We build end-of-line packing cells and sell them to other machine builders, who set them into their own lines. For heavy cartons we need a palletizing robot arm, complete from the floor to the gripper. People now lift these cartons in pairs.

The cartons hold boxed motors and castings and always stay upright. Their tops are only taped and their undersides can't be reached, so they must be held by the two long sides. Lines differ, so pick and place positions may lie anywhere round the robot, with no dead sector. Some customers will fit grippers of their own.

If the control fails at full speed, the machine itself must stop its main movements. Parts spent in such a crash must be replaceable on site. The halls are indoors, with cardboard dust and occasional splashes. The work area is fenced, and the control cabinet is bought separately.

| Item | Target or limit |
|---|---|
| Volume | 200 a year |
| Carton | 125 kg; 460 to 490 mm wide, 800 long, 500 high |
| Load at tool face, gripper included | 185 kg |
| Stack | four layers on a 150 mm pallet |
| Reach, turning axis to tool face centre | 2,700 mm at every layer |
| Rate | 300 cartons an hour, half a turn each way |
| Turn of the carton | 270° each way |
| Repeatability | ±0.5 mm |
| Mean pressure on carton sides | 60 kPa at most |
| Floor space | 2,200 × 2,200 mm |
| Mass, all included | 3,000 kg at most |
| Tool face | ISO 9409-1-125-6-M10 |
| Supply | 400 V three-phase, air at 6 bar |
| Protection | IP54 |
| Works cost, without cabinet | 45,000 dollars |

# The design

**Where the shoulder has to be**

The cartons stay upright, so I need three movements to place them and one to turn them. A gantry would do that, but its posts would stand where customers want their pallets. A six-axis arm would need a motor to hold the load level: 185 kg × 9.81 × 0.26 m = 472 N m, all day, with its reducer and brake at the far end. I choose four driven axes and let two parallelograms of rods keep the wrist level.

I grip each carton over its top 300 mm. The jaws end 974 below the tool face, which lies 150 under the wrist pivot. With 100 of lift, the pivot then works from 1,474 to 3,074 above the floor. The middle is 2,274, and I put the shoulder at 2,190. From a shoulder only 770 up, with a lower arm of 1,250 and a forearm of 1,400 that the rods limit to 24° above level, the pivot would get no higher than 770 + 1,250 + 569 = 2,589.

So the robot needs a stand 1,440 high. A concrete block 0.9 m square would weigh about 2.8 t and use up the mass limit. I weld frames from 80 × 80 × 5 tube between 20 mm plates, in two tiers, 810 and 610 high. Only the upper one has to go on the mill after welding, for the robot's threads.

**Arm lengths and drives**

The shoulder lies 400 out from the turning axis, and the tool axis 260 beyond the wrist. The lower arm is 1,250 and the forearm 1,400. They open to 143° at most, which puts the wrist 2,513 from the shoulder and the tool 3,173 from the turning axis.

The wrist doesn't rotate with the arm, so the shoulder feels the load at the pivot: 185 × 9.81 × 2.51 = 4,560 N m. With the arm's own weight I estimate 8,200. A 50 N m motor through 203.5:1 at 80% gives 8,140 N m, and the reducer allows 8,110 at this speed. That is 1% short for continuous work at full reach. A spring balancer would cure it, but it adds cost and pivots. I leave it out and let the controller limit acceleration and duty there; the peak is 17,500 N m. The RMS torque of a cycle there has to be worked out; if it is over 8,110 N m, the balancer must come in. Holding takes 8,200 / 203.5 = 40 N m, and the brake gives 80.

The elbow sees 185 × 9.81 × 1.4 = 2,540 N m from the load, about 3,400 in all, against 4,310 rated. Its motor and reducer, some 84 kg, could sit at the shoulder and drive through a third rod, which would spare the shoulder about 1,000 N m. That means another crank and more bearings, so I put them in the forearm's hub. The cost aim also makes me use one motor type on axes 1 to 3.

For the swing, the load alone has 185 × 3.17² = 1,860 kg m². Reaching 120°/s in one second takes 3,900 N m for it, and the drive peaks at 9,800. Half a turn then takes 2.5 s. With a carton the controller allows only 100°/s, for the grip's sake, and half a turn takes 2.8 s. The two swings leave 6.7 of the 12 seconds for gripping and lifting.

The tool axis turns at 300°/s on 620 N m. Bringing the carton's 9.2 kg m² to speed in half a second takes about 96 N m. The reducer is larger than that asks, because its bearings also carry the hanging load.

**A full circle, with cables and a stop**

Cables outside the column would wind up, so axis 1 is hollow. Its motor stands beside the axis and drives a 4:1 gear pair, then a hollow reducer of 33.14:1. Eleven lines, 70 across together, twist inside a fixed tube of 85 bore. The gears come before the reducer, which shrinks their play: 0.24 mm at 130 radius becomes 0.18 mm at full reach.

A plain stop can't allow a whole turn. A dog on the swivel body therefore rocks a pawl from one side of a pocket to the other, and meets it at 182° each way. The pawl is the crash part: 80 kN over 85 mm of bending takes 6.8 kJ. Axes 2 and 3 meet polyurethane blocks. A shoulder block of 432 cm³ at 5 J/cm³ takes 2.2 kJ, and the brake must take the rest of an estimated 4.2. A failed control may hold that brake open, so both axes need blocks that stop them alone: over 4,200 / 5 = 840 cm³ at the shoulder, to be worked out with gravity, the stand's load and the rear rods, which longer blocks could let go flat. The model that follows still lacks these blocks and the forearm stops below; both hold up its release.

With the blocks as modelled, the shoulder's stop is also the stand's worst load: 120 kN × 0.237 m plus the brake's 16 kN m is about 45 kN m. Two posts 820 apart from the other two see 27 kN each, or 19 MPa. A row of four floor anchors sees 26 kN.

**Rods, arms and wrist**

The rods run 255 from the middle plane and pass the lower arm's side face by 7.5. The front parallelogram loses its grip as it flattens, so I keep it at least 15° from flat. There the lever is 370 × sin 15° = 96 mm and the load pulls 4.9 kN; I estimate 12 kN in the fastest swing. A 45 × 3 tube buckles at about 93 kN. A cam at the wrist opens the stop circuit about 2° outside the allowed forearm range. It isn't a hard stop, so anyone who releases a brake by hand must first sling the arm. Past flat the rods no longer hold the wrist level and the load could swing down on someone, so the forearm also needs hard stops short of flat; their place and force have to be worked out.

Lower arm, forearm, elbow link and wrist are A356 sand castings. Iron with the same walls would weigh about 2.7 times as much, and the shoulder has nothing to spare. Die-casting tools wouldn't pay at 200 a year; patterns and cores do. The arm walls are 13 and 10 thick, and the parts have 2° of draft. Bores that must be in line are finished in one set-up, except in the elbow link's hub and the wrist's two cheeks: their shoulders face outward, so the second is bored true to the first. The swivel body is ductile iron and the base and hoop are cast iron, where weight matters less. Tapered roller bearings of one size, 32010, serve both the elbow link and the wrist.

**Holding the carton**

A 100 mm cylinder pulls the moving jaw along two rails. At 4.5 bar it gives 3,300 N. Two rubber faces at 0.6 friction hold 3,960 N against 1,226 of weight, 3.2 times over. In a swing at 120°/s the combined force would be about 2.3 kN, which leaves 1.7 times where twice is usual. So the controller holds loaded swings to 100°/s, reached in no less than a second. The middle of a wide carton can lie 3.22 m out. There the swing takes 1,226 N toward the axis and 700 N along the path, and with the weight that makes √(1,226² + 1,226² + 700²) = 1,870 N, or 2.1 times. The carton also hangs 110 below the pads' middle and wants to twist, which this sum leaves out. The twist has to be worked out, then tested; under twice, loaded swings must be slower. A carton covers 300 of the pads' 319 height, about 69,200 mm² on each side, so the pressure is 48 kPa at rest. In a swing with the fixed jaw outward, the carton adds 1,190 N there and the moving jaw, at some 20 kg, about 180: (3,300 + 1,370) / 69,200 gives 67 kPa, over the 60 allowed. So the pads must be wider or loaded swings slower. The opening runs from 415 to 540.

**Putting it together**

The tiers are bolted to the floor plate and to each other. Base, hollow reducer and swivel body go up as one unit, then lower arm, forearm, elbow link, wrist, rods and gripper. Notches at each axis take a gauge for zeroing. Conduit and grommets are slit and the clamps hinged, so a cable can be changed with its plugs on. The pawl comes out behind one cover.

**Check against the brief**

- Carton: width met, 415 to 540. Grip at rest met, 3.2 times; grip in the swing 2.1 times at 100°/s before any twist, to be tested with the twist.
- Load of 185 kg: peak torque met, 17,500 N m against 8,200 to hold; continuous torque at full reach missed by 1%. The gripper's 60 kg is to be weighed.
- Reach over four layers: met, 3,013 mm at the top and 3,069 at the bottom.
- Rate: to be worked out with the shoulder's RMS torque and tested, because the duty limit applies at full reach and loaded swings are held to 100°/s.
- No dead sector: met, the arm turns 180° each way.
- Carton turn: met, 360° each way.
- Repeatability: to be tested.
- Side pressure: 48 kPa at rest, but missed in the swing, 67 against 60, until pads or speed change.
- Floor space: met, 2,000 × 2,000.
- Mass: estimated at 2,565 kg, to be weighed.
- Tool face: met, six M10 on a 125 circle, bore 80 H7. Supply: met, with 400 V motors and the air regulated down from 6 bar.
- IP54: to be tested.
- Stopping without control: missed on axes 2 and 3 with these blocks; to be tested on axes 1 to 3, and with it the flanks of the pawl's pocket, which bear about 220 kN on a narrow line. The tool axis has no stop of its own; the buyer must say whether it is a main movement.
- Crash parts: replaceable on site, the pawl behind four screws and each block on two, provided the base's flanks don't yield.
- Volume: sand casting, laser cutting and machining suit 200 a year; the suppliers' capacity is still to be asked.
- Cost: not costed; the parts have to be priced before release. The shared motor, passive rods, missing balancer and sawn-tube stand serve it.

Some weak spots stay open. The tool face may tilt about 1° with the forearm 24° up, or 23 mm at the carton's foot; play and give of the rods and link must be worked out and reduced. The gripper's terminal box clears the steepest forearm by only about 18 mm, of which the 2° to the limit switch take 11 and that tilt 6, so the box must sit lower. The first castings of base, hoop and both arms should be X-rayed for small voids.

design.py (build123d, millimetres) builds the pieces and their assembly, and ends with product, the parts list, where each made piece names the folder of its shop programs. Its other words: bodies: what moves as one, the first standing still; joins: how the copies of a body hold; joints: a tree, each at 0 in the pose drawn; stops: copies that meet at the end of a range; loops: pins that close a linkage; couples: gears, screws, belts and cables; followers: pushed along until they touch; cables: drawn only; order: each copy with the way it comes from, and how far; show: about six seconds of the product at work; stands: false if it is held, hung or bolted down; mounted: what a wall, door or bench holds; pushed: stays until it is moved on; yearly: how many are made in a year; spec: the ratings, loads, sizes and flows of such a product; drives: what moves each axis; tools: tool points with their payload; tolerances: datums, sizes and fits that matter, by piece. Part 1 of 6:

FILE: design.py
"""Four-axis palletizing robot of the 180 kg class, with its two-tier stand and a side clamp for cartons.

The robot's pieces are drawn with y across the arm (y = 0 holds axes 1 and 4; -y is the motor side).
Base, swivel body and hoop take z from the mounting face; arms, link and wrist start at their own axis.
"""

import functools
import math
from typing import NamedTuple

from build123d import *


# ---------------------------------------------------------------- shop standards

DRAFT = 2  # degrees, on castings
STOCK = 3  # machining stock on castings
LEAD_IN = 1  # chamfer at the mouth of a seat
EDGE_BREAK = 0.5  # chamfer on a cut edge that a hand can meet
TOOLING = 6.6  # holes through which a casting is screwed to the machine's table
SLIP = 0.06  # a pilot is this much under its bore
GRIP = 0.03  # of a light press fit that a shoulder or key secures: a shaft is this much over its bore, a seat this much under a bought ring or pin
SHRINK_FIT = 0.09  # of one that holds by friction alone
ROTOR_FIT = 0.0011  # under a magnet rotor, times its bore (s6)
STATOR_FIT = 0.0014  # of a stator in its aluminium frame, times the bore; 80 K of warming take 0.0009
BEARING_FIT = 0.012  # of a ball bearing on its shaft (k5)
PITCH = {3: 0.5, 4: 0.7, 5: 0.8, 6: 1, 8: 1.25, 10: 1.5, 12: 1.75, 16: 2, 20: 2.5}  # ISO 261, coarse
CLEARANCE = {3: 3.4, 4: 4.5, 5: 5.5, 6: 6.6, 8: 9, 10: 11, 12: 13.5, 16: 17.5, 20: 22}  # ISO 273, medium
CAP_HEAD = {3: 5.5, 4: 7, 5: 8.5, 6: 10, 8: 13, 10: 16, 12: 18, 16: 24, 20: 30}  # ISO 4762
HEXAGON = {12: (18, 7.5, 10.8), 16: (24, 10, 14.8), 20: (30, 12.5, 18)}  # across flats, ISO 4017 head, ISO 4032 nut
WASHER = {12: (13, 24, 2.5), 16: (17, 30, 3), 20: (21, 37, 3)}  # ISO 7089
SUNK_HEAD = {6: 13.44, 8: 17.92, 10: 22.4, 12: 26.88, 16: 33.6}  # ISO 10642
STRAIGHT = 1e7  # in place of a radius
NOTCH = (8, 6, 26)  # a zero notch: width, depth, length
DRILL_POINT = 0.5 / math.tan(math.radians(59))  # height of a 118 degree point, times the diameter


def polar(radius, angle, about=(0, 0)):
    return (about[0] + radius * math.cos(math.radians(angle)), about[1] + radius * math.sin(math.radians(angle)))


def ring(count, circle, start=0):
    """Spots on a pitch circle."""
    return [polar(circle / 2, start + 360 * k / count) for k in range(count)]


def grid(xs, ys):
    return [(x, y) for x in xs for y in ys]


def both(size):
    return (-size, size)


def oblong(xs, ys, *radii):
    """Corners of a rectangle; radii round the lower and the upper pair."""
    low, high = ([r] if r else [] for r in (*radii, 0, 0)[:2])
    return [(xs[0], ys[0], *low), (xs[1], ys[0], *low), (xs[1], ys[1], *high), (xs[0], ys[1], *high)]


def face(origin, out, x_dir=None):
    """A face by a point and the way that leads out of the metal."""
    return Plane(origin, x_dir=x_dir or Vector(0, 1, 0).cross(Vector(out)), z_dir=out)


def top(z, x=0, y=0):
    return face((x, y, z), (0, 0, 1), (1, 0, 0))


def under(z, x=0, y=0):
    return face((x, y, z), (0, 0, -1), (1, 0, 0))


def near(y, x=0, z=0):
    return face((x, y, z), (0, -1, 0), (1, 0, 0))


def far(y, x=0, z=0):
    return face((x, y, z), (0, 1, 0), (1, 0, 0))


def radial(plane, radius, angle):
    """The same face, so far out, with x pointing outward."""
    return Plane(plane.location * Rot(0, 0, angle) * Pos(radius, 0))


def rim(plane, radius, angle):
    """The face that looks outward there."""
    place = radial(plane, radius, angle)
    return face(place.origin, place.x_dir, plane.z_dir)


def drafted_side(plane, half, height, way):
    """Where a drafted block that stands on a plane ends along x, so high up. x runs across that side."""
    lean = math.tan(math.radians(DRAFT))
    return face(plane.from_local_coords((way * (half - height * lean), 0, height)), plane.x_dir * way + plane.z_dir * lean, plane.y_dir * way)


class Holes(NamedTuple):
    """A pattern of like holes. d is the drill, the reamer or the thread."""

    face: Plane
    spots: list
    d: float
    depth: float
    through: bool = True
    pitch: float = 0
    reamed: bool = False
    counterbore: tuple = ()  # diameter, depth
    countersink: float = 0  # diameter


def clear(where, spots, screw, depth, **sink):
    return Holes(where, spots, CLEARANCE[screw], depth, **sink)


def sunk(where, spots, screw, depth):
    return clear(where, spots, screw, depth, countersink=SUNK_HEAD[screw])


def tapped(where, spots, screw, depth, through=False, pitch=0, **sink):
    return Holes(where, spots, screw, depth, through, pitch or PITCH[screw], **sink)


def tooling(where, spots, depth):
    return Holes(where, spots, TOOLING, depth)


def plugged(holes):
    """Tooling holes, tapped for flush plugs once they have served."""
    return tapped(holes.face, holes.spots, 8, holes.depth, through=True, pitch=1)


class Seat(NamedTuple):
    """A machined face, so many mm across, with H7 bores (diameter, depth from the face) that narrow inward."""

    face: Plane
    across: float
    bores: tuple = ()
    stock: float = STOCK + 1
    wide: float = 20

    def lead_in(self, k):
        """The first bore has one, and so has each that begins on a wide step."""
        return LEAD_IN * (k == 0 or self.bores[k - 1][0] - self.bores[k][0] >= self.wide)


class Turned(NamedTuple):
    """A round piece along z from `start`: steps of (diameter, z where it ends), outside and inside."""

    start: float
    outside: list
    inside: list = []
    edge: float = 0.5
    bevels: dict = {}  # larger chamfers, by their z


class Bearing(NamedTuple):
    name: str
    d: float
    od: float
    width: float
    grams: float
    track: float = 1  # depth of the groove that the balls run in


class Key(NamedTuple):
    """DIN 6885 A, and how deep it sits in its shaft."""

    width: float
    height: float
    length: float
    sunk: float

    def reach(self, shaft):
        """From the axis to the floor of the hub's keyway."""
        return shaft / 2 + self.height - self.sunk + 0.3


class Buffer(NamedTuple):
    """A polyurethane block, bonded to a steel plate that two M8 screws hold. It takes about 5 J a cm3 when it is pressed to 45% of its length, at 25 MPa."""

    width: float
    height: float
    length: float
    centres: float  # of its screws
    plate: float = 5

    @property
    def spots(self):
        return grid(both(self.centres / 2), [0])


class Reducer(NamedTuple):
    """A two-stage cycloidal reducer. z = 0 is the case's mounting face, and the carrier looks along +z."""

    name: str
    od: float
    pilot: float
    back: float  # length behind the flange
    flange: float
    nose: float  # case in front of the flange
    proud: float  # carrier in front of the case
    hub: float  # the carrier's pilot
    bore: float
    cord: float  # bore of the O-ring in the carrier's face
    case_screws: tuple  # count, pitch circle, thread
    hub_screws: tuple
    ratio: float
    rated: float  # N m at 15 rpm
    kg: float
    dowels: int = 0  # on the circle of the carrier's screws

    @property
    def front(self):
        return self.flange + self.nose + self.proud

    @property
    def case_spots(self):
        return ring(*self.case_screws[:2], 180 / self.case_screws[0])

    @property
    def hub_places(self):
        count = self.hub_screws[0] + self.dowels
        return ring(count, self.hub_screws[1], 180 / count if self.dowels else 15)

    @property
    def dowel_spots(self):
        return self.hub_places[::len(self.hub_places) // self.dowels] if self.dowels else []

    @property
    def hub_spots(self):
        return [spot for spot in self.hub_places if spot not in self.dowel_spots]


class Motor(NamedTuple):
    """A servo motor. z = 0 is its flange, the shaft points along +z and the plugs along +x."""

    side: float
    corners: float  # across the flange's corners
    pilot: float
    circle: float
    screw: int
    flange: float
    frame: float
    shield: float
    cover: float
    bore: float  # the stator's seat
    room: float  # the brake cover's bore
    stack: float
    rotor: float
    front: Bearing
    rear: Bearing
    shaft: tuple  # diameter, length, end thread
    key: Key
    brake: tuple  # diameter, length
    brake_key: Key
    tie: tuple  # the screws into the frame: x, y, thread, length in front, length behind
    leads: tuple  # diameter of their hole, of one insulated core, and of the pocket in which they turn
    terminal: tuple  # the power socket's housing: length, width, height
    socket: tuple  # thread, plug diameter
    spring: tuple  # the disc spring on the rear bearing: outside, inside, thickness, free height
    torque: float  # N m, rated
    amps: float  # at that torque

    @property
    def frame_end(self):
        return -self.flange - self.frame

    @property
    def shield_end(self):
        return self.frame_end - self.shield

    @property
    def joint(self):
        """Where the brake cover meets the rear shield, round the shield's spigot."""
        return self.shield_end + SPIGOT

    @property
    def end(self):
        return self.shield_end - self.cover

    @property
    def neck(self):
        """The frame's bore behind the shoulder on which the stator stops."""
        return self.bore - 4

    @property
    def lead_level(self):
        """The stator's leads leave sideways, through the rear shield."""
        return self.frame_end - self.shield / 2

    @property
    def hub(self):
        """Round the front bearing; its retainer is as wide."""
        return self.front.od + 20

    @property
    def retainer_spots(self):
        return ring(3, self.front.od + 11)

    @property
    def top_rpm(self):
        """There the winding's own voltage is nine tenths of the supply's."""
        return 0.9 * VOLTS * math.sqrt(3) * self.amps / self.torque * 30 / math.pi

    @property
    def middle(self):
        return -self.flange - self.frame / 2

    @property
    def flat(self):
        return self.side / 2 - 2

    @property
    def brake_seat(self):
        return self.rear.d - 4

    @property
    def spring_room(self):
        """Half the spring's travel is used, and the other half takes up tolerance and heat."""
        return sum(self.spring[2:]) / 2

    @property
    def mount_spots(self):
        return ring(4, self.circle, 45)

    @property
    def tie_spots(self):
        x, y = self.tie[:2]
        return [(x, y), (-y, x), (-x, -y), (y, -x)]

    @property
    def brake_spots(self):
        return ring(3, self.brake[0] - 16, 60)


# ---------------------------------------------------------------- axes

SHOULDER = (400, 750)  # axis 2: out from axis 1, up from the mounting face
LOWER_ARM, FOREARM = 1250, 1400
LOWER_ARM_ANGLE, FOREARM_ANGLE = 61, -54  # from level, as it stands
ELBOW = polar(LOWER_ARM, LOWER_ARM_ANGLE, SHOULDER)
WRIST = polar(FOREARM, FOREARM_ANGLE, ELBOW)
REAR_CRANK, FRONT_CRANK = polar(700, 157), polar(370, 39)  # the short sides of the two parallelograms
HOOP_PIN = (SHOULDER[0] + REAR_CRANK[0], SHOULDER[1] + REAR_CRANK[1])
WRIST_OFFSET = 260  # wrist pivot to axis 4
ROD_Y = 255  # both rods pass behind the lower arm, also while it runs into a buffer
SHOULDER_RANGE, ELBOW_RANGE = (0, 135), (-45, 78)  # the lower arm from level; the elbow from where it stands
OVERRUN = 1  # degrees from the end of a range to its buffer
FOREARM_RANGE = (-115, 24)  # from level: the controller couples axes 2 and 3 to this

# ---------------------------------------------------------------- bought drives and bearings

B6824 = Bearing("ball bearing 6824-2RS C3", 120, 150, 16, 540)
J1 = Reducer("hollow cycloidal reducer RV-400C size, 33.14:1", 485, 410, 35, 40, 75, 10, 350, B6824.od, 150, (16, 450, 16), (12, 280, 16), 33.14, 3920, 135)
J2 = Reducer("cycloidal reducer RV-700N size, 203.5:1", 395, 350, 70, 40, 45, 15, 300, 56, 66, (24, 374, 12), (12, 232, 16), 203.5, 7000, 102, dowels=2)
J3 = Reducer("cycloidal reducer RV-380N size, 185:1", 295, 255, 55, 30, 34, 12, 215, 56, 66, (16, 275, 10), (14, 176, 16), 185, 3720, 44, dowels=2)
J4 = Reducer("cycloidal reducer RV-80N size, 81:1", 189, 160, 28, 18, 22, 6, 130, 38, 48, (12, 175, 8), (6, 100, 10), 81, 784, 9.3)
PILOT_LENGTH, CARRIER_PIN = 22, (16, 50)
PIN_COLLAR, COLLAR_RECESS = (6, 3.5), (8, 4)  # wider than the pin, thick: a diamond pin's collar is shut in between the pieces that it locates
GEAR_EFFICIENCY = 0.8
B6204, B6205 = Bearing("ball bearing 6204-2RS C3", 20, 47, 14, 110), Bearing("ball bearing 6205-2RS C3", 25, 52, 15, 130)
B6206, B6208 = Bearing("ball bearing 6206-2RS C3", 30, 62, 16, 200), Bearing("ball bearing 6208-2RS C3", 40, 80, 18, 370)
TAPER = Bearing("tapered roller bearing 32010", 50, 80, 20, 370, track=0)
PIVOT_SEAL, WRIST_SEAL = (62, TAPER.od, 8), (58, 72, 8)  # DIN 3760: shaft, bore, width

# ---------------------------------------------------------------- motors

VOLTS = 400
LARGE = Motor(180, 232, 114.3, 200, 12, 20, 160, 30, 61, 160, 164, 122, 100, B6208, B6206, (35, 79, 12), Key(10, 8, 56, 5), (160, 50), Key(8, 7, 28, 4), (80, 42, 6, 25, 80),
              (16, 4.3, 26), (64, 38, 24), (32, 52), (61.5, 40.5, 0.7, 1.8), 50, 32)
SMALL = Motor(130, 165, 110, 145, 8, 14, 100, 22, 35, 110, 104, 56, 66, B6205, B6204, (22, 55, 6), Key(6, 6, 36, 3.5), (84, 24), Key(5, 5, 16, 3), (57, 35, 5, 20, 50),
              (12, 2.8, 18), (46, 28, 16), (20, 28), (46.5, 30.5, 0.6, 1.5), 9.6, 7)
SPIGOT, REGISTER, END_WINDING, SEAL_WIDTH, BEARING_WEB, COVER_END, TIE_REACH = 3, 4, 13, 7, 8, 8, 12
COVER_PLAY = 0.08  # of the brake cover on its spigot; it centres the encoder
RETAINER, RETAINER_NIP = 3, 0.2  # the plate that clamps the front bearing's outer ring, which stands so far out of its hub
LEAD_BUSH, POCKET_RIM, BRAKE_LEAD_HOLE, TERMINAL_WALL = 1.5, 3, 6, 4  # the bush's wall; what the leads' pocket leaves of the register
FRAME_GROOVE, FRAME_GROOVES = (6, 3), (-24, 0, 24)
CORD, CORD_GROOVE = 3, (4.2, 2.3)  # O-rings; width and depth of a groove in a face
ENCODER, ENCODER_PILOT, ENCODER_STUB, ENCODER_SPOTS = (46, 18), 20, (9, 10), ring(2, 38, 90)
ENCODER_CAP = Turned(-30, [(76, 0)], [(0, -25), (56, 0)], edge=1)
CAP_FLAT, CAP_SPOTS, SIGNAL_PLUG = 36, ring(3, 66, 60), 19
SIGNAL_SOCKET = tapped(face((CAP_FLAT, 0, -13), (1, 0, 0)), [(0, 0)], 12, 9, through=True, pitch=1)
ENCODER_CAP_HOLES = clear(under(ENCODER_CAP.start), CAP_SPOTS, 4, -ENCODER_CAP.start)

# ---------------------------------------------------------------- stand

PLATE = 20
FLOOR_PLATE, ANCHOR_LINE, ANCHOR_MIDDLE = 2000, 870, 240
STAND_PLATE, STAND_FRAME, BOLT_LINE = 1000, 900, 475
TUBE, TUBE_WALL, TUBE_CORNER = 80, 5, 8  # EN 10219
LOWER_TIER, UPPER_TIER = 810, 610
TIER_JOINT = PLATE + LOWER_TIER
STAND_TOP = TIER_JOINT + UPPER_TIER
POST_LINE, RAIL_LENGTH = (STAND_FRAME - TUBE) / 2, STAND_FRAME - 2 * TUBE
LOWER_POST, UPPER_POST = LOWER_TIER - 2 * PLATE, UPPER_TIER - 2 * PLATE
BOLT_ROW = [BOLT_LINE * k / 2 for k in range(-2, 3)]
STAND_SPOTS = [spot for spot in grid(BOLT_ROW, BOLT_ROW) if BOLT_LINE in map(abs, spot)]
ANCHOR_SPOTS = grid(both(ANCHOR_LINE), both(ANCHOR_LINE) + both(ANCHOR_MIDDLE)) + grid(both(ANCHOR_MIDDLE), both(ANCHOR_LINE))
ANCHOR_HOLES = clear(top(PLATE), ANCHOR_SPOTS, 20, PLATE)
STUD_HOLES = tapped(top(PLATE), STAND_SPOTS, 16, PLATE, through=True)
TIER_HOLES = clear(top(PLATE), STAND_SPOTS, 16, PLATE)
VENT = Holes(face((-TUBE / 2, 0, 120), (-1, 0, 0)), [(0, 0)], 5, TUBE_WALL)  # lets the welding heat out

# ---------------------------------------------------------------- base and axis 1

FOOT, FOOT_CORNER, FOOT_HEIGHT = 660, 70, 40
FOOT_SPOTS = grid(both(290), both(215)) + grid(both(215), both(290))
DOWEL_SPOTS, DOWEL = [(-280, -280), (280, -280)], 16  # a round pin and a diamond pin
DIAMOND_SHANK, DIAMOND_LENGTH = 12, 34
J1_FACE = 360  # the swivel body's underside, on the reducer's flange
BASE_FLOOR, BASE_ROOF, BASE_RIM = J1_FACE - J1.front, 200, 300
BASE_OUTLINE = [(0, 20), (630, 20), (630, FOOT_HEIGHT - 2), (602, FOOT_HEIGHT + 6, 14), (586, BASE_RIM, 34), (450, BASE_RIM, 6), (444, BASE_FLOOR + 8, 8), (0, BASE_FLOOR + 8)]
BASE_ROOM = [(0, -STOCK), (566, -STOCK), (552, 282, 16), (482, 282, 12), (472, BASE_ROOF, 20), (0, BASE_ROOF)]
BASE_RIBS, BASE_RIB = 6, [(170, 205), (283, 90), (283, 288), (228, 288), (228, 205)]
RIB = 14
DUCT_FACE, DUCT_WIDTH, DUCT_HEIGHT, DUCT_WINDOW = -FOOT / 2, 332, 218, (230, 120, 112)  # window: width, height, centre
BASE_HOLES = clear(top(FOOT_HEIGHT), FOOT_SPOTS, 20, FOOT_HEIGHT, counterbore=(44, 3))
BASE_DOWEL_HOLES = Holes(top(FOOT_HEIGHT), DOWEL_SPOTS, DOWEL, FOOT_HEIGHT, reamed=True)
CARRIER_HOLES = clear(under(BASE_ROOF), J1.hub_spots, 16, BASE_FLOOR - BASE_ROOF, counterbore=(28, 2))
# The whole robot is lifted, folded up, by four slings on M20 eye bolts (DIN 580), which are then taken out. Single castings have threads of their own
BASE_LIFT_HOLES = tapped(top(FOOT_HEIGHT), grid(both(245), both(245)), 20, FOOT_HEIGHT, through=True)
BASE_TOOLING = [tooling(top(BASE_FLOOR + 8), ring(6, J1.hub_screws[1]), BASE_FLOOR + 8 - BASE_ROOF), tooling(top(FOOT_HEIGHT), BASE_LIFT_HOLES.spots, FOOT_HEIGHT + STOCK)]
CABLE_TUBE_OD, CABLE_TUBE_BORE, TUBE_TOP = 95, 85, 553
BASE_SEAT = Seat(top(BASE_FLOOR + 6), J1.hub + 24, ((J1.hub, 6),))
TUBE_SEAT = Seat(under(BASE_ROOF + 2), 150, ((CABLE_TUBE_OD + 2, BASE_FLOOR - BASE_ROOF),))
CABLE_TUBE = Turned(BASE_ROOF - 6, [(106, BASE_ROOF + 2), (CABLE_TUBE_OD + 2 + SHRINK_FIT, BASE_FLOOR), (CABLE_TUBE_OD, TUBE_TOP)], [(CABLE_TUBE_BORE, TUBE_TOP)], edge=1)
V_RING = (107, 11)  # closes the tube's top against the harness plate: across, fitted height
ROBOT_HOLES = tapped(top(PLATE), FOOT_SPOTS, 20, PLATE, through=True)
ROBOT_PIN_HOLES = [Holes(top(PLATE), [spot], d, PLATE, reamed=True) for spot, d in zip(DOWEL_SPOTS, (DOWEL - GRIP, DIAMOND_SHANK))]

BOX_SHEET, BOX_WIDTH, BOX_FLANGE = 4, 256, 32
BOX_TOP, BOX_BOTTOM, BOX_TOP_LENGTH, BOX_SLOPE = 210, 8, 160, 68
FOAM, SEAL_GAP = (10, 5), 3.5  # sealing strip: width and height, and what the spacers leave of that height
BOX_RIM, BOX_MIDDLE, BOX_MOUTH = DUCT_FACE - SEAL_GAP - BOX_SHEET, (BOX_TOP + BOX_BOTTOM) / 2, (188, 236)  # where hood and floor meet the flange; its opening
BOX_SPOTS = grid((55, 175), both(BOX_WIDTH / 2 + 21))  # z, y
BOX_HOLES = tapped(face((DUCT_FACE, 0, 0), (-1, 0, 0)), BOX_SPOTS, 8, 18)
BOX_HEEL = DUCT_FACE - BOX_TOP_LENGTH - (BOX_TOP - BOX_BOTTOM) / math.tan(math.radians(BOX_SLOPE))
BOX_BROW = BOX_HEEL + (BOX_TOP - 2 * BOX_SHEET - BOX_BOTTOM) / math.tan(math.radians(BOX_SLOPE))  # the top's rear edge
BOX_BACK = face((BOX_HEEL, 0, BOX_BOTTOM), (-math.sin(math.radians(BOX_SLOPE)), 0, math.cos(math.radians(BOX_SLOPE))))  # x runs up the slope
BOX_BACK_LENGTH, BOX_BACK_WIDTH = 212, BOX_WIDTH - 2 * BOX_SHEET
INLETS, INLET_WINDOW, INLET_SPOTS = [(140, -50), (140, 50)], (82, 36), grid(both(51.5), both(16))  # size 16 B heavy-duty connectors
AIR_INLET, AIR_INLET_HOLE = (45, 0), 16.5
AIR_FITTING, THIN_NUT = (16, 13, 22, 16, 10.5), 6  # thread, its length, body, its length, bore
HATCH, HATCH_AT, HATCH_LID, HATCH_SPOTS = (112, 180), DUCT_FACE - 80, (136, 232), grid(both(48), both(107))  # over battery and board
HATCH_HOLES = tapped(top(BOX_TOP, HATCH_AT), HATCH_SPOTS, 4, BOX_SHEET, through=True)
EARTH_HOLES = [tapped(face((DUCT_FACE, 84, 184), (-1, 0, 0), (0, -1, 0)), [(0, 0)], 8, 18),  # the power cable's earth, and the bonding conductor
               tapped(face((-280, 280, FOOT_HEIGHT), (0, 0, 1), (0, 1, 0)), [(0, 0)], 8, 20, counterbore=(24, 2))]
EARTH_LUG = (16, 2, 8, 32)  # eye, its thickness, barrel, length
HARNESS_PLATE, HARNESS_EYE, HARNESS_SPOTS, HARNESS_SPACER = (160, 116, 4), 80, ring(2, 140), 25
HARNESS = {name: (d, polar(27, angle)) for name, d, angle in (  # diameter, place in the bundle
    ("swivel signal", 7, 235), ("swivel power", 16, 275), ("shoulder power", 16, 323), ("shoulder signal", 7, 1), ("air", 10, 33),
    ("wrist power", 10, 68), ("elbow power", 16, 110), ("elbow signal", 7, 148), ("wrist signal", 7, 177), ("tool signal", 6.5, 206))}
HARNESS["limit switch"] = (5, (0, 0))
WINDOW_CLAMP_HOLES = tapped(face((DUCT_FACE, 0, DUCT_WINDOW[2]), (-1, 0, 0)), HARNESS_SPOTS, 6, 15)
BATTERY_BOARD, BATTERY_BOARD_AT, BATTERY_AT = (90, 60), (-405, -50), (-405, 52)
BOARD_EDGE, BOARD_THICKNESS, STANDOFF = 5, 1.6, (4.2, 8)
BATTERY_SPOTS, BATTERY_SOCKETS, PLUG_TOP = [(0, -26), (0, 26)], [(-28, 20), (19, -20)], 9

DECK = (440, 500)  # underside, top
DECK_PARTING, DECK_WALL, DECK_BED = 483, 18, 455  # under column and buffers it is solid down to the last
DECK_LOBES = [(372, -108, 44, 6000), (405, 190, 48, 900), (-285, 125, 90, 1200), (0, 0, 320, -350)]
SKIRT = 494
PAD_TOP, FOOT_PAD = 530, 505
MODULE, PINION_TEETH, GEAR_TEETH, BACKLASH = 2.5, 26, 104, 0.12
GEAR_CENTRES, MOTOR1_ANGLE = MODULE * (PINION_TEETH + GEAR_TEETH) / 2, 230
MOTOR1_AT = polar(GEAR_CENTRES, MOTOR1_ANGLE)
GEAR_ROOF, GEAR_UNDER, GEAR_WIDTH = 484, 450, 26
SLEEVE_BORE, SLEEVE_PILOT, SLEEVE_SPOTS, SLEEVE_LENGTH = 108, 130, ring(6, 152), 130
BEARING_SHOULDER = 141  # it touches only the outer ring of a 6824; one of these stands under the centre gear and one above it
CENTRE_GEAR = Turned(0, [(MODULE * (GEAR_TEETH + 2), GEAR_WIDTH), (126, GEAR_ROOF - GEAR_UNDER), (B6824.d + BEARING_FIT, GEAR_ROOF - GEAR_UNDER + B6824.width - 1)],
                     [(SLEEVE_PILOT, 5), (SLEEVE_BORE, GEAR_ROOF - GEAR_UNDER + B6824.width - 1)])
CENTRE_GEAR_HOLES = sunk(top(GEAR_WIDTH), SLEEVE_SPOTS, 8, GEAR_WIDTH)
PINION_FACE = (PAD_TOP - GEAR_UNDER - GEAR_WIDTH - 2, PAD_TOP - GEAR_UNDER + 2)
PINION = Turned(SPIGOT + 1, [(52, PINION_FACE[0]), (MODULE * (PINION_TEETH + 2), PINION_FACE[1])], [(LARGE.shaft[0], PINION_FACE[1])])
PINION_WASHER = Turned(0, [(48, 6)], [(CLEARANCE[12], 6)])
TUBE_SEAL = (CABLE_TUBE_OD, 120, 12)
J1_SEAT = Seat(under(J1_FACE), SKIRT + 6, ((J1.pilot, J1.back + 2),))
J1_HOLES = tapped(J1_SEAT.face, J1.case_spots, 16, 34)
# The upper bearing is pressed on to the centre gear on the bench. Its outer ring, whose load stands still, slides into an H7 seat
GEAR_BEARING_SEAT = Seat(under(GEAR_ROOF), 170, ((B6824.od, B6824.width), (BEARING_SHOULDER, B6824.width + 2), (SLEEVE_BORE, B6824.width + 4)))
TUBE_SEAL_SEAT = Seat(top(PAD_TOP), 0, (TUBE_SEAL[1:], (SLEEVE_BORE, PAD_TOP - GEAR_ROOF - B6824.width)))
MOTOR1_SEAT = Seat(face((*MOTOR1_AT, PAD_TOP), (0, 0, 1), (*polar(1, MOTOR1_ANGLE + 90), 0)), 0, ((LARGE.pilot, 6), (76, PAD_TOP - GEAR_ROOF + STOCK)))
DECK_CLAMP_HOLES = tapped(face((0, 0, PAD_TOP), (0, 0, 1), MOTOR1_SEAT.face.x_dir), HARNESS_SPOTS, 6, 14)
MOTOR_PAD = (98, LARGE.side + 16)  # what it reaches past axis 1, width
HOOP_FEET, HOOP_FOOT_LENGTH, HOOP_FOOT_Y, HOOP_FOOT_HEIGHT = (-290, 205), 84, 133, 20
HOOP_BOSS = (84, 42)  # under the deck, for each foot's threads: across, depth from the deck's top
HOOP_SPOTS = [(x + step, 114) for x in HOOP_FEET for step in both(20)]
BRACKET_Y, BRACKET_WIDTH, BRACKET_SHEET, BRACKET_FOOT, BRACKET_EYE, BRACKET_SLOT = 175, 84, 4, 72, 175, 41
BRACKET_SPOTS, BRACKET_CORNER = grid(both(25), [BRACKET_Y + 60]), 10
FITTING_HOLES = tapped(far(BRACKET_Y + BRACKET_SHEET, 0, FOOT_PAD + BRACKET_EYE), grid(both(31), both(20)), 5, BRACKET_SHEET, through=True)
DECK_PADS = [(x - HOOP_FOOT_LENGTH / 2, x + HOOP_FOOT_LENGTH / 2, 64, HOOP_FOOT_Y + 3) for x in HOOP_FEET] + [(-46, 46, BRACKET_Y - 3, BRACKET_Y + BRACKET_FOOT)]
DECK_HOLES = [tapped(top(FOOT_PAD), HOOP_SPOTS, 16, 30), tapped(top(FOOT_PAD), BRACKET_SPOTS, 8, 16)]
DECK_LIFT_HOLES = tapped(top(DECK[1]), [(-79, 218), (20, -231), (320, 80)], 16, 32)
DECK_STEP = DECK_PARTING + 1  # under the front buffer the deck is lower, so that block and toe have room
DECK_TOOLING = [tooling(top(DECK[1]), [(-330, 160), (-210, 190), (-115, 245), (100, 255), (205, 225), (130, -240), (0, -274), (-215, -170), (-260, -110)], DECK_WALL),
                tooling(top(DECK_STEP), [(400, 190)], DECK_STEP - DECK_BED)]

# Axis 1 turns a whole turn, so its stop has lost motion: a dog on the swivel body rocks a pawl from one flank of a pocket in the base to the other, and meets it there at 182.
# The pawl is the stop's crush piece, and is changed after a crash. It tapers so that it yields all along, at about 80 kN: 6.8 kJ of arm and rotor bend its tip by 85
PAWL_FOOT, PAWL_WAIST, PAWL_TIP, PAWL_THICKNESS = 28, (118, 40), (292, 16), 25  # radius round the pin; height above it and radius
PAWL_LOBES = [(0, 0, PAWL_FOOT, STRAIGHT), *((0, *lobe, STRAIGHT) for lobe in (PAWL_WAIST, PAWL_TIP, PAWL_WAIST))]
PAWL_SWING, POCKET_FLARE, POCKET_TOP, PAWL_PLAY, PAWL_PIN = 13, 18, 128, 0.5, (25, 70)  # degrees each way, of the pawl and of the flanks
PAWL_FLOOR = face((277, 0, 72), (1, 0, math.tan(math.radians(DRAFT))), (0, 1, 0))  # at the pin; y runs up
PAWL_PAD, PAWL_PAD_WIDTH = PAWL_FLOOR.offset(PAWL_THICKNESS + 2 * PAWL_PLAY), 224
PAWL_BACKING, PAWL_BUTTRESS = 251, (226, 76)  # the drum's wall is solid from this x; behind the pin from this x, so wide
PAWL_HOLE = Holes(PAWL_FLOOR, [(0, 0)], PAWL_PIN[0] - GRIP, PAWL_FLOOR.origin.X - PAWL_BUTTRESS[0] + 1, reamed=True)
PAWL_EYE = Holes(top(PAWL_THICKNESS), [(0, 0)], PAWL_PIN[0] + 0.5, PAWL_THICKNESS)
PAWL_COVER, PAWL_COVER_HOLES = (206, (-14, 122), 4), tapped(PAWL_PAD, grid(both(89), (2, 106)), 8, 15)  # width, from and to, thickness
DOG_ROOT = (-273, 86, 61, J1_FACE + 2)  # a rib on the skirt: middle, length, width, down to z
DOG_FINGER = (-281.5, (60, 52), (57, 40), 308)  # middle, length and width at its root and at its tip, down to z

# ---------------------------------------------------------------- axis 2, hoop and lower arm

J2_FACE, MOTOR2_FACE, HOUSING_NEAR = 35, -115, -150
HOUSING_OUTLINE = [(0, MOTOR2_FACE - STOCK), (262, MOTOR2_FACE - STOCK, 4), (270, HOUSING_NEAR, 4), (310, HOUSING_NEAR, 10), (320, -100, 90), (400, -35, 60), (400, J2_FACE + STOCK), (0, J2_FACE + STOCK)]
HOUSING_FLOOR = -76
HOUSING_CORE = 332  # the ring is cast thick, so that it feeds all round, and is then milled out for the reducer
HOUSING_ROOM = [(0, -90), (150, -90, 4), (170, HOUSING_FLOOR, 4), (276, HOUSING_FLOOR, 20), (HOUSING_CORE, -43, 12), (HOUSING_CORE, J2_FACE + STOCK), (0, J2_FACE + STOCK)]
COLUMN, COLUMN_Y = [(232, DECK_PARTING), (422, DECK_PARTING), (535, 660), (400, 750), (250, 750), (232, 700)], (-140, 28)
COLUMN_WALL, COLUMN_MOUTH = 22, (286, 386)
COLUMN_REAR_WALL = 38  # the housing is fed through it as the casting freezes
COLUMN_POCKET_REAR = COLUMN[0][0] + COLUMN_REAR_WALL
COLUMN_BED, COLUMN_HEEL = (120, -160, 100), ([(168, DECK_PARTING), (260, DECK_PARTING), (260, 690), (236, 690), (168, 535)], -24)  # the deck is solid from x, between two y; a buttress from y
COLUMN_STEP = (135, -50, 230, 170, 527)  # ties the column's foot to the motor pad: x, y, length, width, top
COLUMN_POCKET = [(COLUMN_MOUTH[0], DECK[0]), (COLUMN_MOUTH[1], DECK[0]), (COLUMN_MOUTH[1], 480, 10), (474, 610), (400, 670),
                 (COLUMN_POCKET_REAR, 670, 8), (COLUMN_POCKET_REAR, 532, 30), (COLUMN_MOUTH[0], 505, 30)]
HOUSING_WALL = [(0, HOUSING_NEAR), (296, HOUSING_NEAR), (306, -92, 30), (384, -48, 20), (384, J2_FACE), (0, J2_FACE)]  # what the pocket leaves round the grease room
J2_SEAT = Seat(far(J2_FACE, *SHOULDER), 404, ((J2.pilot, PILOT_LENGTH + 3), (J2.pilot - 6, J2.back + 2)))
J2_HOLES = tapped(J2_SEAT.face, J2.case_spots, 12, 24)
MOTOR2_SEAT = Seat(near(MOTOR2_FACE, *SHOULDER), 240, ((LARGE.pilot, 26),))
ARM_Y = (100, 225)
ARM_MIDDLE = sum(ARM_Y) / 2
# Arm and rotor bring 4.2 kJ to axis 2's buffers at top speed. In 12 degrees the block takes 2.2 kJ, at up to 120 kN, and the brake, less gravity, the rest
SHOULDER_BUFFER, BUFFER_RADIUS, BUFFER_FOOT = Buffer(120, 40, 90, 44), 237, 48  # each lies along a tangent under the hub, and reaches so far past the point of contact
BUFFER_LEANS = ((-32, -1), (DRAFT, 1))  # the rear one and the front one: its angle from under the axis, and the way it points
BUFFER_FRAMES = [(radial(near(ARM_MIDDLE, *SHOULDER), 0, lean), way) for lean, way in BUFFER_LEANS]
BUFFER_HOLES = [tapped(face(plane.from_local_coords((-way * BUFFER_FOOT, -BUFFER_RADIUS)), plane.x_dir * way, (0, 1, 0)), SHOULDER_BUFFER.spots, 8, 13) for plane, way in BUFFER_FRAMES]
BUFFER_HORN, HORN_BED = (100, 128, 540), (230, 90, 290)  # the block that it is cut from: length, width, up to z; the deck under it is solid as under the column

HOOP_Y, HOOP_EDGE = (45, 95), 10
HOOP_LOBES = [(160, 400, 50, 4000), (110, 770, 86, 800), (-180, 885, 203, 300), (-215, 790, 240, 900), (-215, 400, 50, 4000)]
HOOP_WINDOW = [(85, 460, 62, 3000), (0, 630, 157, 330), (-105, 750, 155, 900), (-165, 470, 62, 4000)]
HOOP_DISH, PIN_BOSS = (112, 18), 70
PIN, PIN_SEAT, PIN_THREAD, BALL_WIDTH, PIN_SPACER = 30, 16, 20, 22, 24
PIN_FACE = ROD_Y - BALL_WIDTH / 2 - PIN_SPACER  # of hoop and horn; the link's lies as far to the other side of the rods
HOOP_HOLES = clear(top(FOOT_PAD + HOOP_FOOT_HEIGHT), HOOP_SPOTS, 16, HOOP_FOOT_HEIGHT)
HOOP_SEAT = Seat(far(PIN_FACE, *HOOP_PIN), PIN_BOSS + 4, ((PIN, PIN_SEAT + 4),))
HOOP_TOOLING = tooling(near(HOOP_Y[0]), [(-305, 600), (175, 600), (-130, 1010)], HOOP_Y[1] - HOOP_Y[0])
HOOP_DIMPLE = Holes(near(HOOP_Y[0] - 1 + HOOP_DISH[1], *HOOP_PIN), [(0, 0)], 10, 4, through=False)  # on the pin's axis, in the dish

ARM_HUB, ARM_HEAD, ARM_EDGE, ARM_WALL = 205, 155, 18, 13
ARM_LOBES = [(0, 0, ARM_HUB, 6000), (LOWER_ARM, 0, ARM_HEAD, -1560)]
J3_FACE = 50
HUB_FACE, HEAD_FACE, ARM_WEB = J2_FACE + J2.front, J3_FACE + J3.front, 30
ARM_SEATS = [Seat(near(ARM_Y[0], x), 0, ((j.pilot + 10, y - j.proud + 3 - ARM_Y[0]), (j.hub, y - ARM_Y[0]))) for x, j, y in ((0, J2, HUB_FACE), (LOWER_ARM, J3, HEAD_FACE))]
HUB_HOLES = clear(far(HUB_FACE + ARM_WEB), J2.hub_spots, 16, ARM_WEB, counterbore=(32, 2))
HEAD_HOLES = clear(far(HEAD_FACE + ARM_WEB, LOWER_ARM), J3.hub_spots, 16, ARM_WEB, counterbore=(32, 2))
# A carrier's pilot centres the arm, and a diamond pin in one of its two pin holes clocks it; the screws carry the torque by friction. Each seat's x points away from the axis
ARM_PIN_SEATS = [Seat(face((x + u, y, -v), (0, -1, 0), (u, 0, -v)), 0, ((CARRIER_PIN[0] + COLLAR_RECESS[0], COLLAR_RECESS[1]), (CARRIER_PIN[0] - GRIP, ARM_WEB)))
                 for x, y, (u, v) in ((0, HUB_FACE, J2.dowel_spots[0]), (LOWER_ARM, HEAD_FACE, J3.dowel_spots[0]))]
COVER_SHEET, COVER_RECESS = 2, 2
HUB_COVER, HEAD_COVER, CORE_COVER = (340, 290, 6, 6), (250, 212, 6, 6), (84, 50, 4, 5)  # across, window, screws, thread
ARM_WINDOW = (650, -78)
ARM_COVERS = [(far(ARM_Y[1] - COVER_RECESS), HUB_COVER), (far(ARM_Y[1] - COVER_RECESS, LOWER_ARM), HEAD_COVER), (far(ARM_Y[1] - COVER_RECESS, *ARM_WINDOW), CORE_COVER)]
STUB_FLANGE, STUB_PILOT, STUB_SPOTS = 136, 60, ring(6, 108)
STUB_SEAT = Seat(far(HEAD_FACE + ARM_WEB - 2, LOWER_ARM), STUB_FLANGE + 4, ((STUB_PILOT, 6),))
STUB_HOLES = tapped(STUB_SEAT.face, STUB_SPOTS, 10, ARM_WEB - 2, through=True)
HUB_RIB = [(224, 18, 12, 300), (205, -84, 17, 300)]  # on the near face, over the hub
TOE_FACE, TOE_TIP, TOE_WIDTH = SHOULDER_BUFFER.length - BUFFER_FOOT, -BUFFER_RADIUS - SHOULDER_BUFFER.height / 2 + 1, 114
TOE = [(TOE_FACE, -170), (TOE_FACE, TOE_TIP, 4), (TOE_FACE + 28, TOE_TIP + 4, 12), (TOE_FACE + 104, -120)]  # as it lies when it meets its buffer
TOES = [(radial(near(ARM_MIDDLE), 0, lean + way * OVERRUN - end), way) for (lean, way), end in zip(BUFFER_LEANS, SHOULDER_RANGE[::-1])]
CLAMPING_EAR = (45, 182, 44, 20)  # on the head: angle, out to, length, width
ARM_TOOLING = [*(tooling(plane.offset(TOE_WIDTH / 2), [(way * (TOE_FACE + 18), TOE_TIP + 20)], TOE_WIDTH) for plane, way in TOES),
               tooling(near(ARM_MIDDLE - CLAMPING_EAR[3] / 2, LOWER_ARM), [polar(CLAMPING_EAR[1] - 13, CLAMPING_EAR[0])], CLAMPING_EAR[3])]
# Axis 3 brings 1.6 kJ. In 9 degrees a block takes 0.7 kJ, at up to 75 kN, and the brake could take 2
ELBOW_BUFFER, DOG_RADIUS, DOG_LEVEL = Buffer(70, 42, 50, 36), 192, 24
ELBOW_DOG, DOG_BED = (42, 78, 46), (130, 80, 34)  # it carries both buffers: thickness, width, height; the solid bed under it, inside the arm
DOG_FOOT = face((LOWER_ARM - DOG_RADIUS, ARM_Y[0], 0), (0, -1, 0), (0, 0, 1))
DOG_HOLES = [tapped(drafted_side(DOG_FOOT, ELBOW_DOG[0] / 2, DOG_LEVEL, way), ELBOW_BUFFER.spots, 8, 13) for way in (1, -1)]
ARM_LIFT_HOLE = tapped(rim(near(HEAD_FACE + ARM_WEB / 2, LOWER_ARM), ARM_HEAD, 0), [(0, 0)], 12, 24)
CLAMP_STATIONS, CLAMP_STANDOFF, CONDUIT = (165, 555, 850), 36, 44
CLAMP_YS, CLAMP_TURNS = (192, ARM_MIDDLE, ARM_MIDDLE), (-35, 0, 0)  # the first holds the conduit down where it crosses under the rear rod
CONDUIT_FITTING, FITTING_FLANGE = (CONDUIT + 12, 30, 38), (78, 58, 6)  # across, length, bore

# ---------------------------------------------------------------- forearm, elbow link and rods

FOREARM_HUB, FOREARM_EYE, FOREARM_EDGE, FOREARM_WALL = 160, 65, 26, 10
FOREARM_LOBES = [(0, 0, FOREARM_HUB, -9500), (FOREARM, 0, FOREARM_EYE, -9500)]
FOREARM_NEAR, FOREARM_FAR = (-100, -58), (44, 58)  # its sides at the elbow and at the wrist
FOREARM_CHANNEL, EYE_CORE = (156, 1372, 46), 42  # from x, to x, radius left round the eye
MOTOR3_FACE, MOTOR3_RECESS, EYE_FACE = -70, 262, 62
J3_FLOOR = -34
J3_ROOM = [(0, -44), (150, -44, 4), (166, J3_FLOOR, 4), (J3.pilot - 2 * STOCK, J3_FLOOR, 6), (J3.pilot - 2 * STOCK, J3_FACE + STOCK), (0, J3_FACE + STOCK)]
J3_SEAT = Seat(far(J3_FACE), 308, ((J3.pilot, PILOT_LENGTH + 3),))
J3_HOLES = tapped(J3_SEAT.face, J3.case_spots, 10, 24)
MOTOR3_SEAT = Seat(near(MOTOR3_FACE), 240, ((LARGE.pilot, 27),))
EYE_SEATS = [Seat(side, 86, ((TAPER.d, EYE_FACE + 1),)) for side in (near(-EYE_FACE, FOREARM), far(EYE_FACE, FOREARM))]
# The wrist hangs level, so the forearm's slope shows at the wrist pivot. A cam there works a switch in the stop circuit, 2 degrees outside FOREARM_RANGE,
# which is to stop the arm before the front parallelogram's dead centres (39 above level and 141 below) if the controller errs.
# It can't hold an arm whose brake is open: that takes hard stops, which this model still lacks
CAM_DWELL, CAM_LIFT, CAM_RAMP, CAM_THICKNESS = 62, 5, 8, 3  # the ramp in degrees
CAM_HOLES = tapped(EYE_SEATS[1].face, [polar(34.5, angle) for angle in (0, 180)], 4, 9)
CAM_SCREW_HOLES = clear(top(CAM_THICKNESS), CAM_HOLES.spots, 4, CAM_THICKNESS)
JUNCTION, JUNCTION_WINDOW, JUNCTION_SPOTS = 108, 60, ring(4, 92, 45)
JUNCTION_SEAT = Seat(near(-91, 202), JUNCTION + 2, stock=6)
JUNCTION_HOLES = tapped(JUNCTION_SEAT.face, JUNCTION_SPOTS, 6, 12, through=True)
# The front rod runs behind the forearm and bends it sideways, so the far wall is thick inward round its two windows
WINDOW_BEAD, BEAD_SLOPE = (84, 24), 4  # across, depth from the window's face; it runs out into the wall at 1 in so many
FOREARM_COVER, GROMMET_SEAT = (far(48, 640), CORE_COVER), Seat(far(54, 1130), 66, ((50, WINDOW_BEAD[1] + 2),))
WRIST_HARNESS = {"power": (10, (-12, -8)), "signal": (7, (-11, 9)), "tool": (20, (8, 0)), "limit": (5, (-2, -17))}  # diameter, place in the grommet
EAR, EAR_TOP = (70, 42), 96  # width and thickness of two ears that meet the buffers of axis 3
EAR_FACE = DOG_HOLES[0].face.origin.Z + ELBOW_BUFFER.length + 0.7
EAR_SPOT = (-DOG_RADIUS, EAR_FACE + EAR[1] / 2)
EAR_ROOT = [(-140, -10), (-DOG_RADIUS - EAR[0] / 2 - 4, EAR_FACE - 4, 10), (-DOG_RADIUS - EAR[0] / 2 - 4, EAR_FACE + EAR[1] + 4, 10), (-70, 130)]

EARS = [(radial(near(0), 0, LOWER_ARM_ANGLE - FOREARM_ANGLE - end - way * OVERRUN), way) for end, way in zip(ELBOW_RANGE, (-1, 1))]  # the lower arm's frame at each stop
FOREARM_TOOLING = [tooling(far(EAR_TOP, JUNCTION_SEAT.face.origin.X, 18), [(0, 0)], EAR_TOP - 10),
                   *(tooling(side, [(0, 0)], 16) for side in (near(-81, FOREARM_COVER[0].origin.X), near(-66.5, GROMMET_SEAT.face.origin.X), near(-61.5, 1300), far(57.5, 1300)))]
FOREARM_LIFT_HOLE = tapped(rim(near(-50), FOREARM_HUB, 180), [(0, 0)], 12, 24)
FOREARM_PLUG_HOLES = list(map(plugged, FOREARM_TOOLING))
AIR_PORTS = [tapped(top(68, x), [(0, 0)], 12, 16, through=True, pitch=1.5) for x in (1115, 1190)]

LINK_FACE = 2 * ROD_Y - PIN_FACE
LINK_Y, LINK_EDGE, LINK_TIP = (LINK_FACE + 4, LINK_FACE + 44), 9, 58
LINK_LOBES = [(0, 0, 130, -132), (*FRONT_CRANK, LINK_TIP, 1330), (*REAR_CRANK, LINK_TIP, -3000), (-345, -12, -185, -400)]
LINK_WINDOW = [(125, 245, 50, 560), (-335, 277, 40, 700)]
LINK_BOSS, LINK_HUB, LINK_HUB_END, LINK_CORE = 84, 132, LINK_FACE + 77, 66
LINK_BEARINGS = (LINK_FACE + 11, LINK_FACE + 39)  # where each begins
LINK_SEATS = [Seat(near(LINK_FACE), LINK_HUB + 6, ((TAPER.od - GRIP, LINK_BEARINGS[0] + TAPER.width - LINK_FACE), (72, LINK_BEARINGS[1] + 1 - LINK_FACE))),
              Seat(far(LINK_HUB_END), LINK_HUB + 6, ((TAPER.od - GRIP, LINK_HUB_END - LINK_BEARINGS[1]),))]
LINK_PIN_SEATS = [Seat(near(LINK_FACE, *spot), LINK_BOSS + 6, ((PIN, PIN_SEAT + 4),)) for spot in (REAR_CRANK, FRONT_CRANK)]
LINK_TOOLING = tooling(near(LINK_Y[0]), [(-540, 272), (215, 215), (-60, -78)], LINK_Y[1] - LINK_Y[0])
LOCK_NUT = (70, 14, 1.5)  # GUK 50x1.5: across, width, pitch
STUB_Y = STUB_SEAT.face.origin.Y
STUB_THREAD = (LINK_BEARINGS[1] + TAPER.width + 2 - STUB_Y, LINK_BEARINGS[1] + TAPER.width + LOCK_NUT[1] + 2 - STUB_Y)
ELBOW_STUB = Turned(-5, [(STUB_PILOT - SLIP, 0), (STUB_FLANGE, 16), (76, 28), (PIVOT_SEAL[0], LINK_BEARINGS[0] - STUB_Y), (TAPER.d + GRIP, STUB_THREAD[0] - 4), (47.5, STUB_THREAD[0]), (TAPER.d, STUB_THREAD[1])], edge=1)
ELBOW_STUB_HOLES = clear(top(16), STUB_SPOTS, 10, 16)
PIVOT_SHIM = (TAPER.d, 57, 1)  # between spacer and cone; its thickness is chosen to set the wrist bearings' preload
PIVOT_CAP = Turned(-11, [(TAPER.od - GRIP - SLIP, 0), (120, 9)], [(LOCK_NUT[0] + 3, 3), (0, 9)], edge=1)
PIVOT_CAP_SPOTS = ring(8, 101, 22.5)
PIVOT_CAP_HOLES = sunk(top(9), PIVOT_CAP_SPOTS, 6, 9)

ROD_TUBE, ROD_WALL = 45, 3
ROD_END = (73, 19, 41, 110, 30, 2)  # eye across, eye width, ball, centre to tip, thread, pitch
ROD_NUT, PLUG_FACE, PLUG_COLLAR = (46, 15), 74, 14
ROD_PLUG = Turned(0, [(ROD_TUBE, PLUG_COLLAR), (ROD_TUBE - 2 * ROD_WALL - 0.2, 45)], [(ROD_END[4], 45)], edge=1,
                  bevels={PLUG_COLLAR: ROD_WALL - 0.3})  # the groove of a butt weld through the tube's whole wall, which the spigot backs
PIN_SHANK, PIN_HEAD = BALL_WIDTH + PIN_SPACER + PIN_SEAT, (41, 16)
ROD_PIN = Turned(-PIN_SHANK - 26, [(PIN_THREAD, -PIN_SHANK - 5), (16.5, -PIN_SHANK), (PIN - SLIP / 2, 0), (48, PIN_HEAD[1])], edge=1.5)
ROD_SPACER = Turned(0, [(44, PIN_SPACER - 3), (36, PIN_SPACER)], [(PIN + 0.2, PIN_SPACER)])

# ---------------------------------------------------------------- wrist and axis 4

WRIST_SIDE, WRIST_WALL, WRIST_TAIL, WRIST_EDGE = 120, 12, 72, 10
WRIST_NOSE = ((-45, 155), 470)  # the nose seen from the side: centre and radius
WRIST_RIM = [(0, 0, WRIST_TAIL, STRAIGHT), (470, -25, 50, 3000), (470, 175, 40, -900)]
WRIST_FLOOR, CHEEK_INSIDE, CHEEK_FACE, CUP_SHOULDER = -22, 70, 118, 82
# The fork's cheeks are thick inward as far as a bulkhead, which ties them together close behind the forearm's eye, and then run out into the walls
FORK_INSIDE, FORK_RUN_OUT, FORK_BLEND, BULKHEAD = 88, (105, 190), 14, (74, 92)
WRIST_POCKET = (150, 96, WRIST_FLOOR - WRIST_WALL)  # under the floor, behind the bulkhead: to x, half its width, up to z
SWITCH, SWITCH_ROLLER, SWITCH_PLUNGER, SWITCH_TRAVEL = (50, 30, 16), (12, 3.5), 8, 6  # length, width, thickness; diameter, width
SWITCH_FRONT, SWITCH_Y, ROLLER_AT = 92, EYE_FACE + CAM_THICKNESS / 2, CAM_DWELL + SWITCH_ROLLER[0] / 2
SWITCH_SEAT, SWITCH_SPOTS = Seat(top(-SWITCH[2] / 2, SWITCH_FRONT + 20, SWITCH_Y), 40), grid([0], both(10))
SWITCH_HOLES = tapped(SWITCH_SEAT.face, SWITCH_SPOTS, 4, 11)
J4_FACE, MOTOR4_FACE, J4_COLLAR = -84, -18, 198
J4_ROOM = [(0, -44), (120, -44, 4), (J4.pilot - 2 * STOCK, -54, 3), (J4.pilot - 2 * STOCK, J4_FACE - STOCK), (0, J4_FACE - STOCK)]
HORN_LOBES, HORN_Y = [(*FRONT_CRANK, 52, -420), (232, 36, 62, -900)], (110, 158)  # it runs down to the floor
HORN_ROOT, HORN_ROOT_Y = [(274, 154, 36, STRAIGHT), (246, 30, 72, STRAIGHT)], 96  # thicker inward where it passes the rim
HORN_BOSS, HORN_POST = (72, 2), 64  # on its near face; the post behind it carries the pin
POST_RIB = (238, 104, 24)  # from the post's tip down the horn: angle, length, thickness
HORN_FLARE, HORN_FLARE_AT = [(0, 84), (196, 84), (64, 150), (0, 150)], (272, 105)  # a cone on the far wall, by which the horn runs out into the nose
CHEEK_BORES = ((TAPER.od - GRIP, CHEEK_FACE - CUP_SHOULDER), (WRIST_SEAL[1] - GRIP, CHEEK_FACE - CUP_SHOULDER + WRIST_SEAL[2] + 1), (WRIST_SEAL[0] + 7, CHEEK_FACE - CHEEK_INSIDE))  # cup and seal each stop on a shoulder
CHEEK_SEATS = [Seat(side, 122, CHEEK_BORES, wide=8) for side in (near(-CHEEK_FACE), far(CHEEK_FACE))]
J4_SEAT = Seat(under(J4_FACE, WRIST_OFFSET), J4_COLLAR + 6, ((J4.pilot, PILOT_LENGTH + 3),))
J4_HOLES = tapped(J4_SEAT.face, J4.case_spots, 8, 20)
MOTOR4_SEAT = Seat(top(MOTOR4_FACE, WRIST_OFFSET), 166, ((SMALL.pilot, 27),))
HORN_SEAT = Seat(far(PIN_FACE, *FRONT_CRANK), HORN_POST + 4, ((PIN, PIN_SEAT + 4),))
HOSE_CLIP = (255, 32)
HOSE_CLIP_HOLE = clear(near(-WRIST_SIDE, *HOSE_CLIP), [(0, 0)], 6, WRIST_WALL)
WRIST_DRAINS = tooling(top(WRIST_FLOOR), grid((sum(BULKHEAD) / 2, 143), (-56, 0, 56)), WRIST_TAIL + WRIST_FLOOR + 4)
WRIST_TOOLING = [tooling(side(y, *spot), [(0, 0)], WRIST_SIDE - WRIST_POCKET[1]) for spot in ((114, -52), (158, 48)) for side, y in ((near, -WRIST_SIDE), (far, WRIST_SIDE))]
WRIST_PLUG_HOLES = list(map(plugged, WRIST_TOOLING))
CONE_END = CUP_SHOULDER + TAPER.width
# The shaft slides through the forearm's eye (H7/g6). Its nut clamps cones, shims, spacers and eye against its head, in which a puller finds a thread
WRIST_SHAFT = Turned(-CONE_END - 8, [(60, -CONE_END), (TAPER.d + BEARING_FIT, -CUP_SHOULDER), (TAPER.d - SLIP / 3, CONE_END - 2), (47.5, CONE_END + 2), (TAPER.d, CONE_END + LOCK_NUT[1] + 2)], edge=1)
PULLER_HOLE = tapped(under(WRIST_SHAFT.start), [(0, 0)], 16, 26)
SPACER_LENGTH = CUP_SHOULDER - PIVOT_SHIM[2] - EYE_FACE
WRIST_SPACER = Turned(0, [(WRIST_SEAL[0], SPACER_LENGTH)], [(TAPER.d + 0.1, SPACER_LENGTH)])
# ISO 9409-1-125-6-M10: six M10 and a 10 H7 pin hole on a 125 circle, centring bore 80 H7
TOOL_SPOTS, TOOL_PIN_SPOT, TOOL_PILOT, TOOL_THICKNESS = ring(6, 125), ring(1, 125, 90), 80, 20
TOOL_FLANGE = Turned(-4, [(160, TOOL_THICKNESS)], [(J4.hub, 0), (0, TOOL_THICKNESS - 8), (TOOL_PILOT, TOOL_THICKNESS)], edge=1)
TOOL_FLANGE_HOLES = [clear(top(TOOL_THICKNESS), J4.hub_spots, 10, TOOL_THICKNESS, counterbore=(17, 11)),
                     tapped(top(TOOL_THICKNESS), TOOL_SPOTS, 10, TOOL_THICKNESS + 4, through=True),
                     Holes(top(TOOL_THICKNESS), [(x, -y) for x, y in TOOL_PIN_SPOT], 10, 10, through=False, reamed=True)]
FLANGE_DROP = -J4_FACE + J4.front + TOOL_THICKNESS

# Grease goes in at each reducer's output end, through its carrier, and comes out beside the motor. The ports are M10x1
BASE_PORT_ANGLE, PORT_WELL, PORT_RADIUS = 75, (26, 8), 110  # the wells lie beside the motor's flange


def port(where, depth):
    return tapped(where, [(0, 0)], 10, depth, through=True, pitch=1)
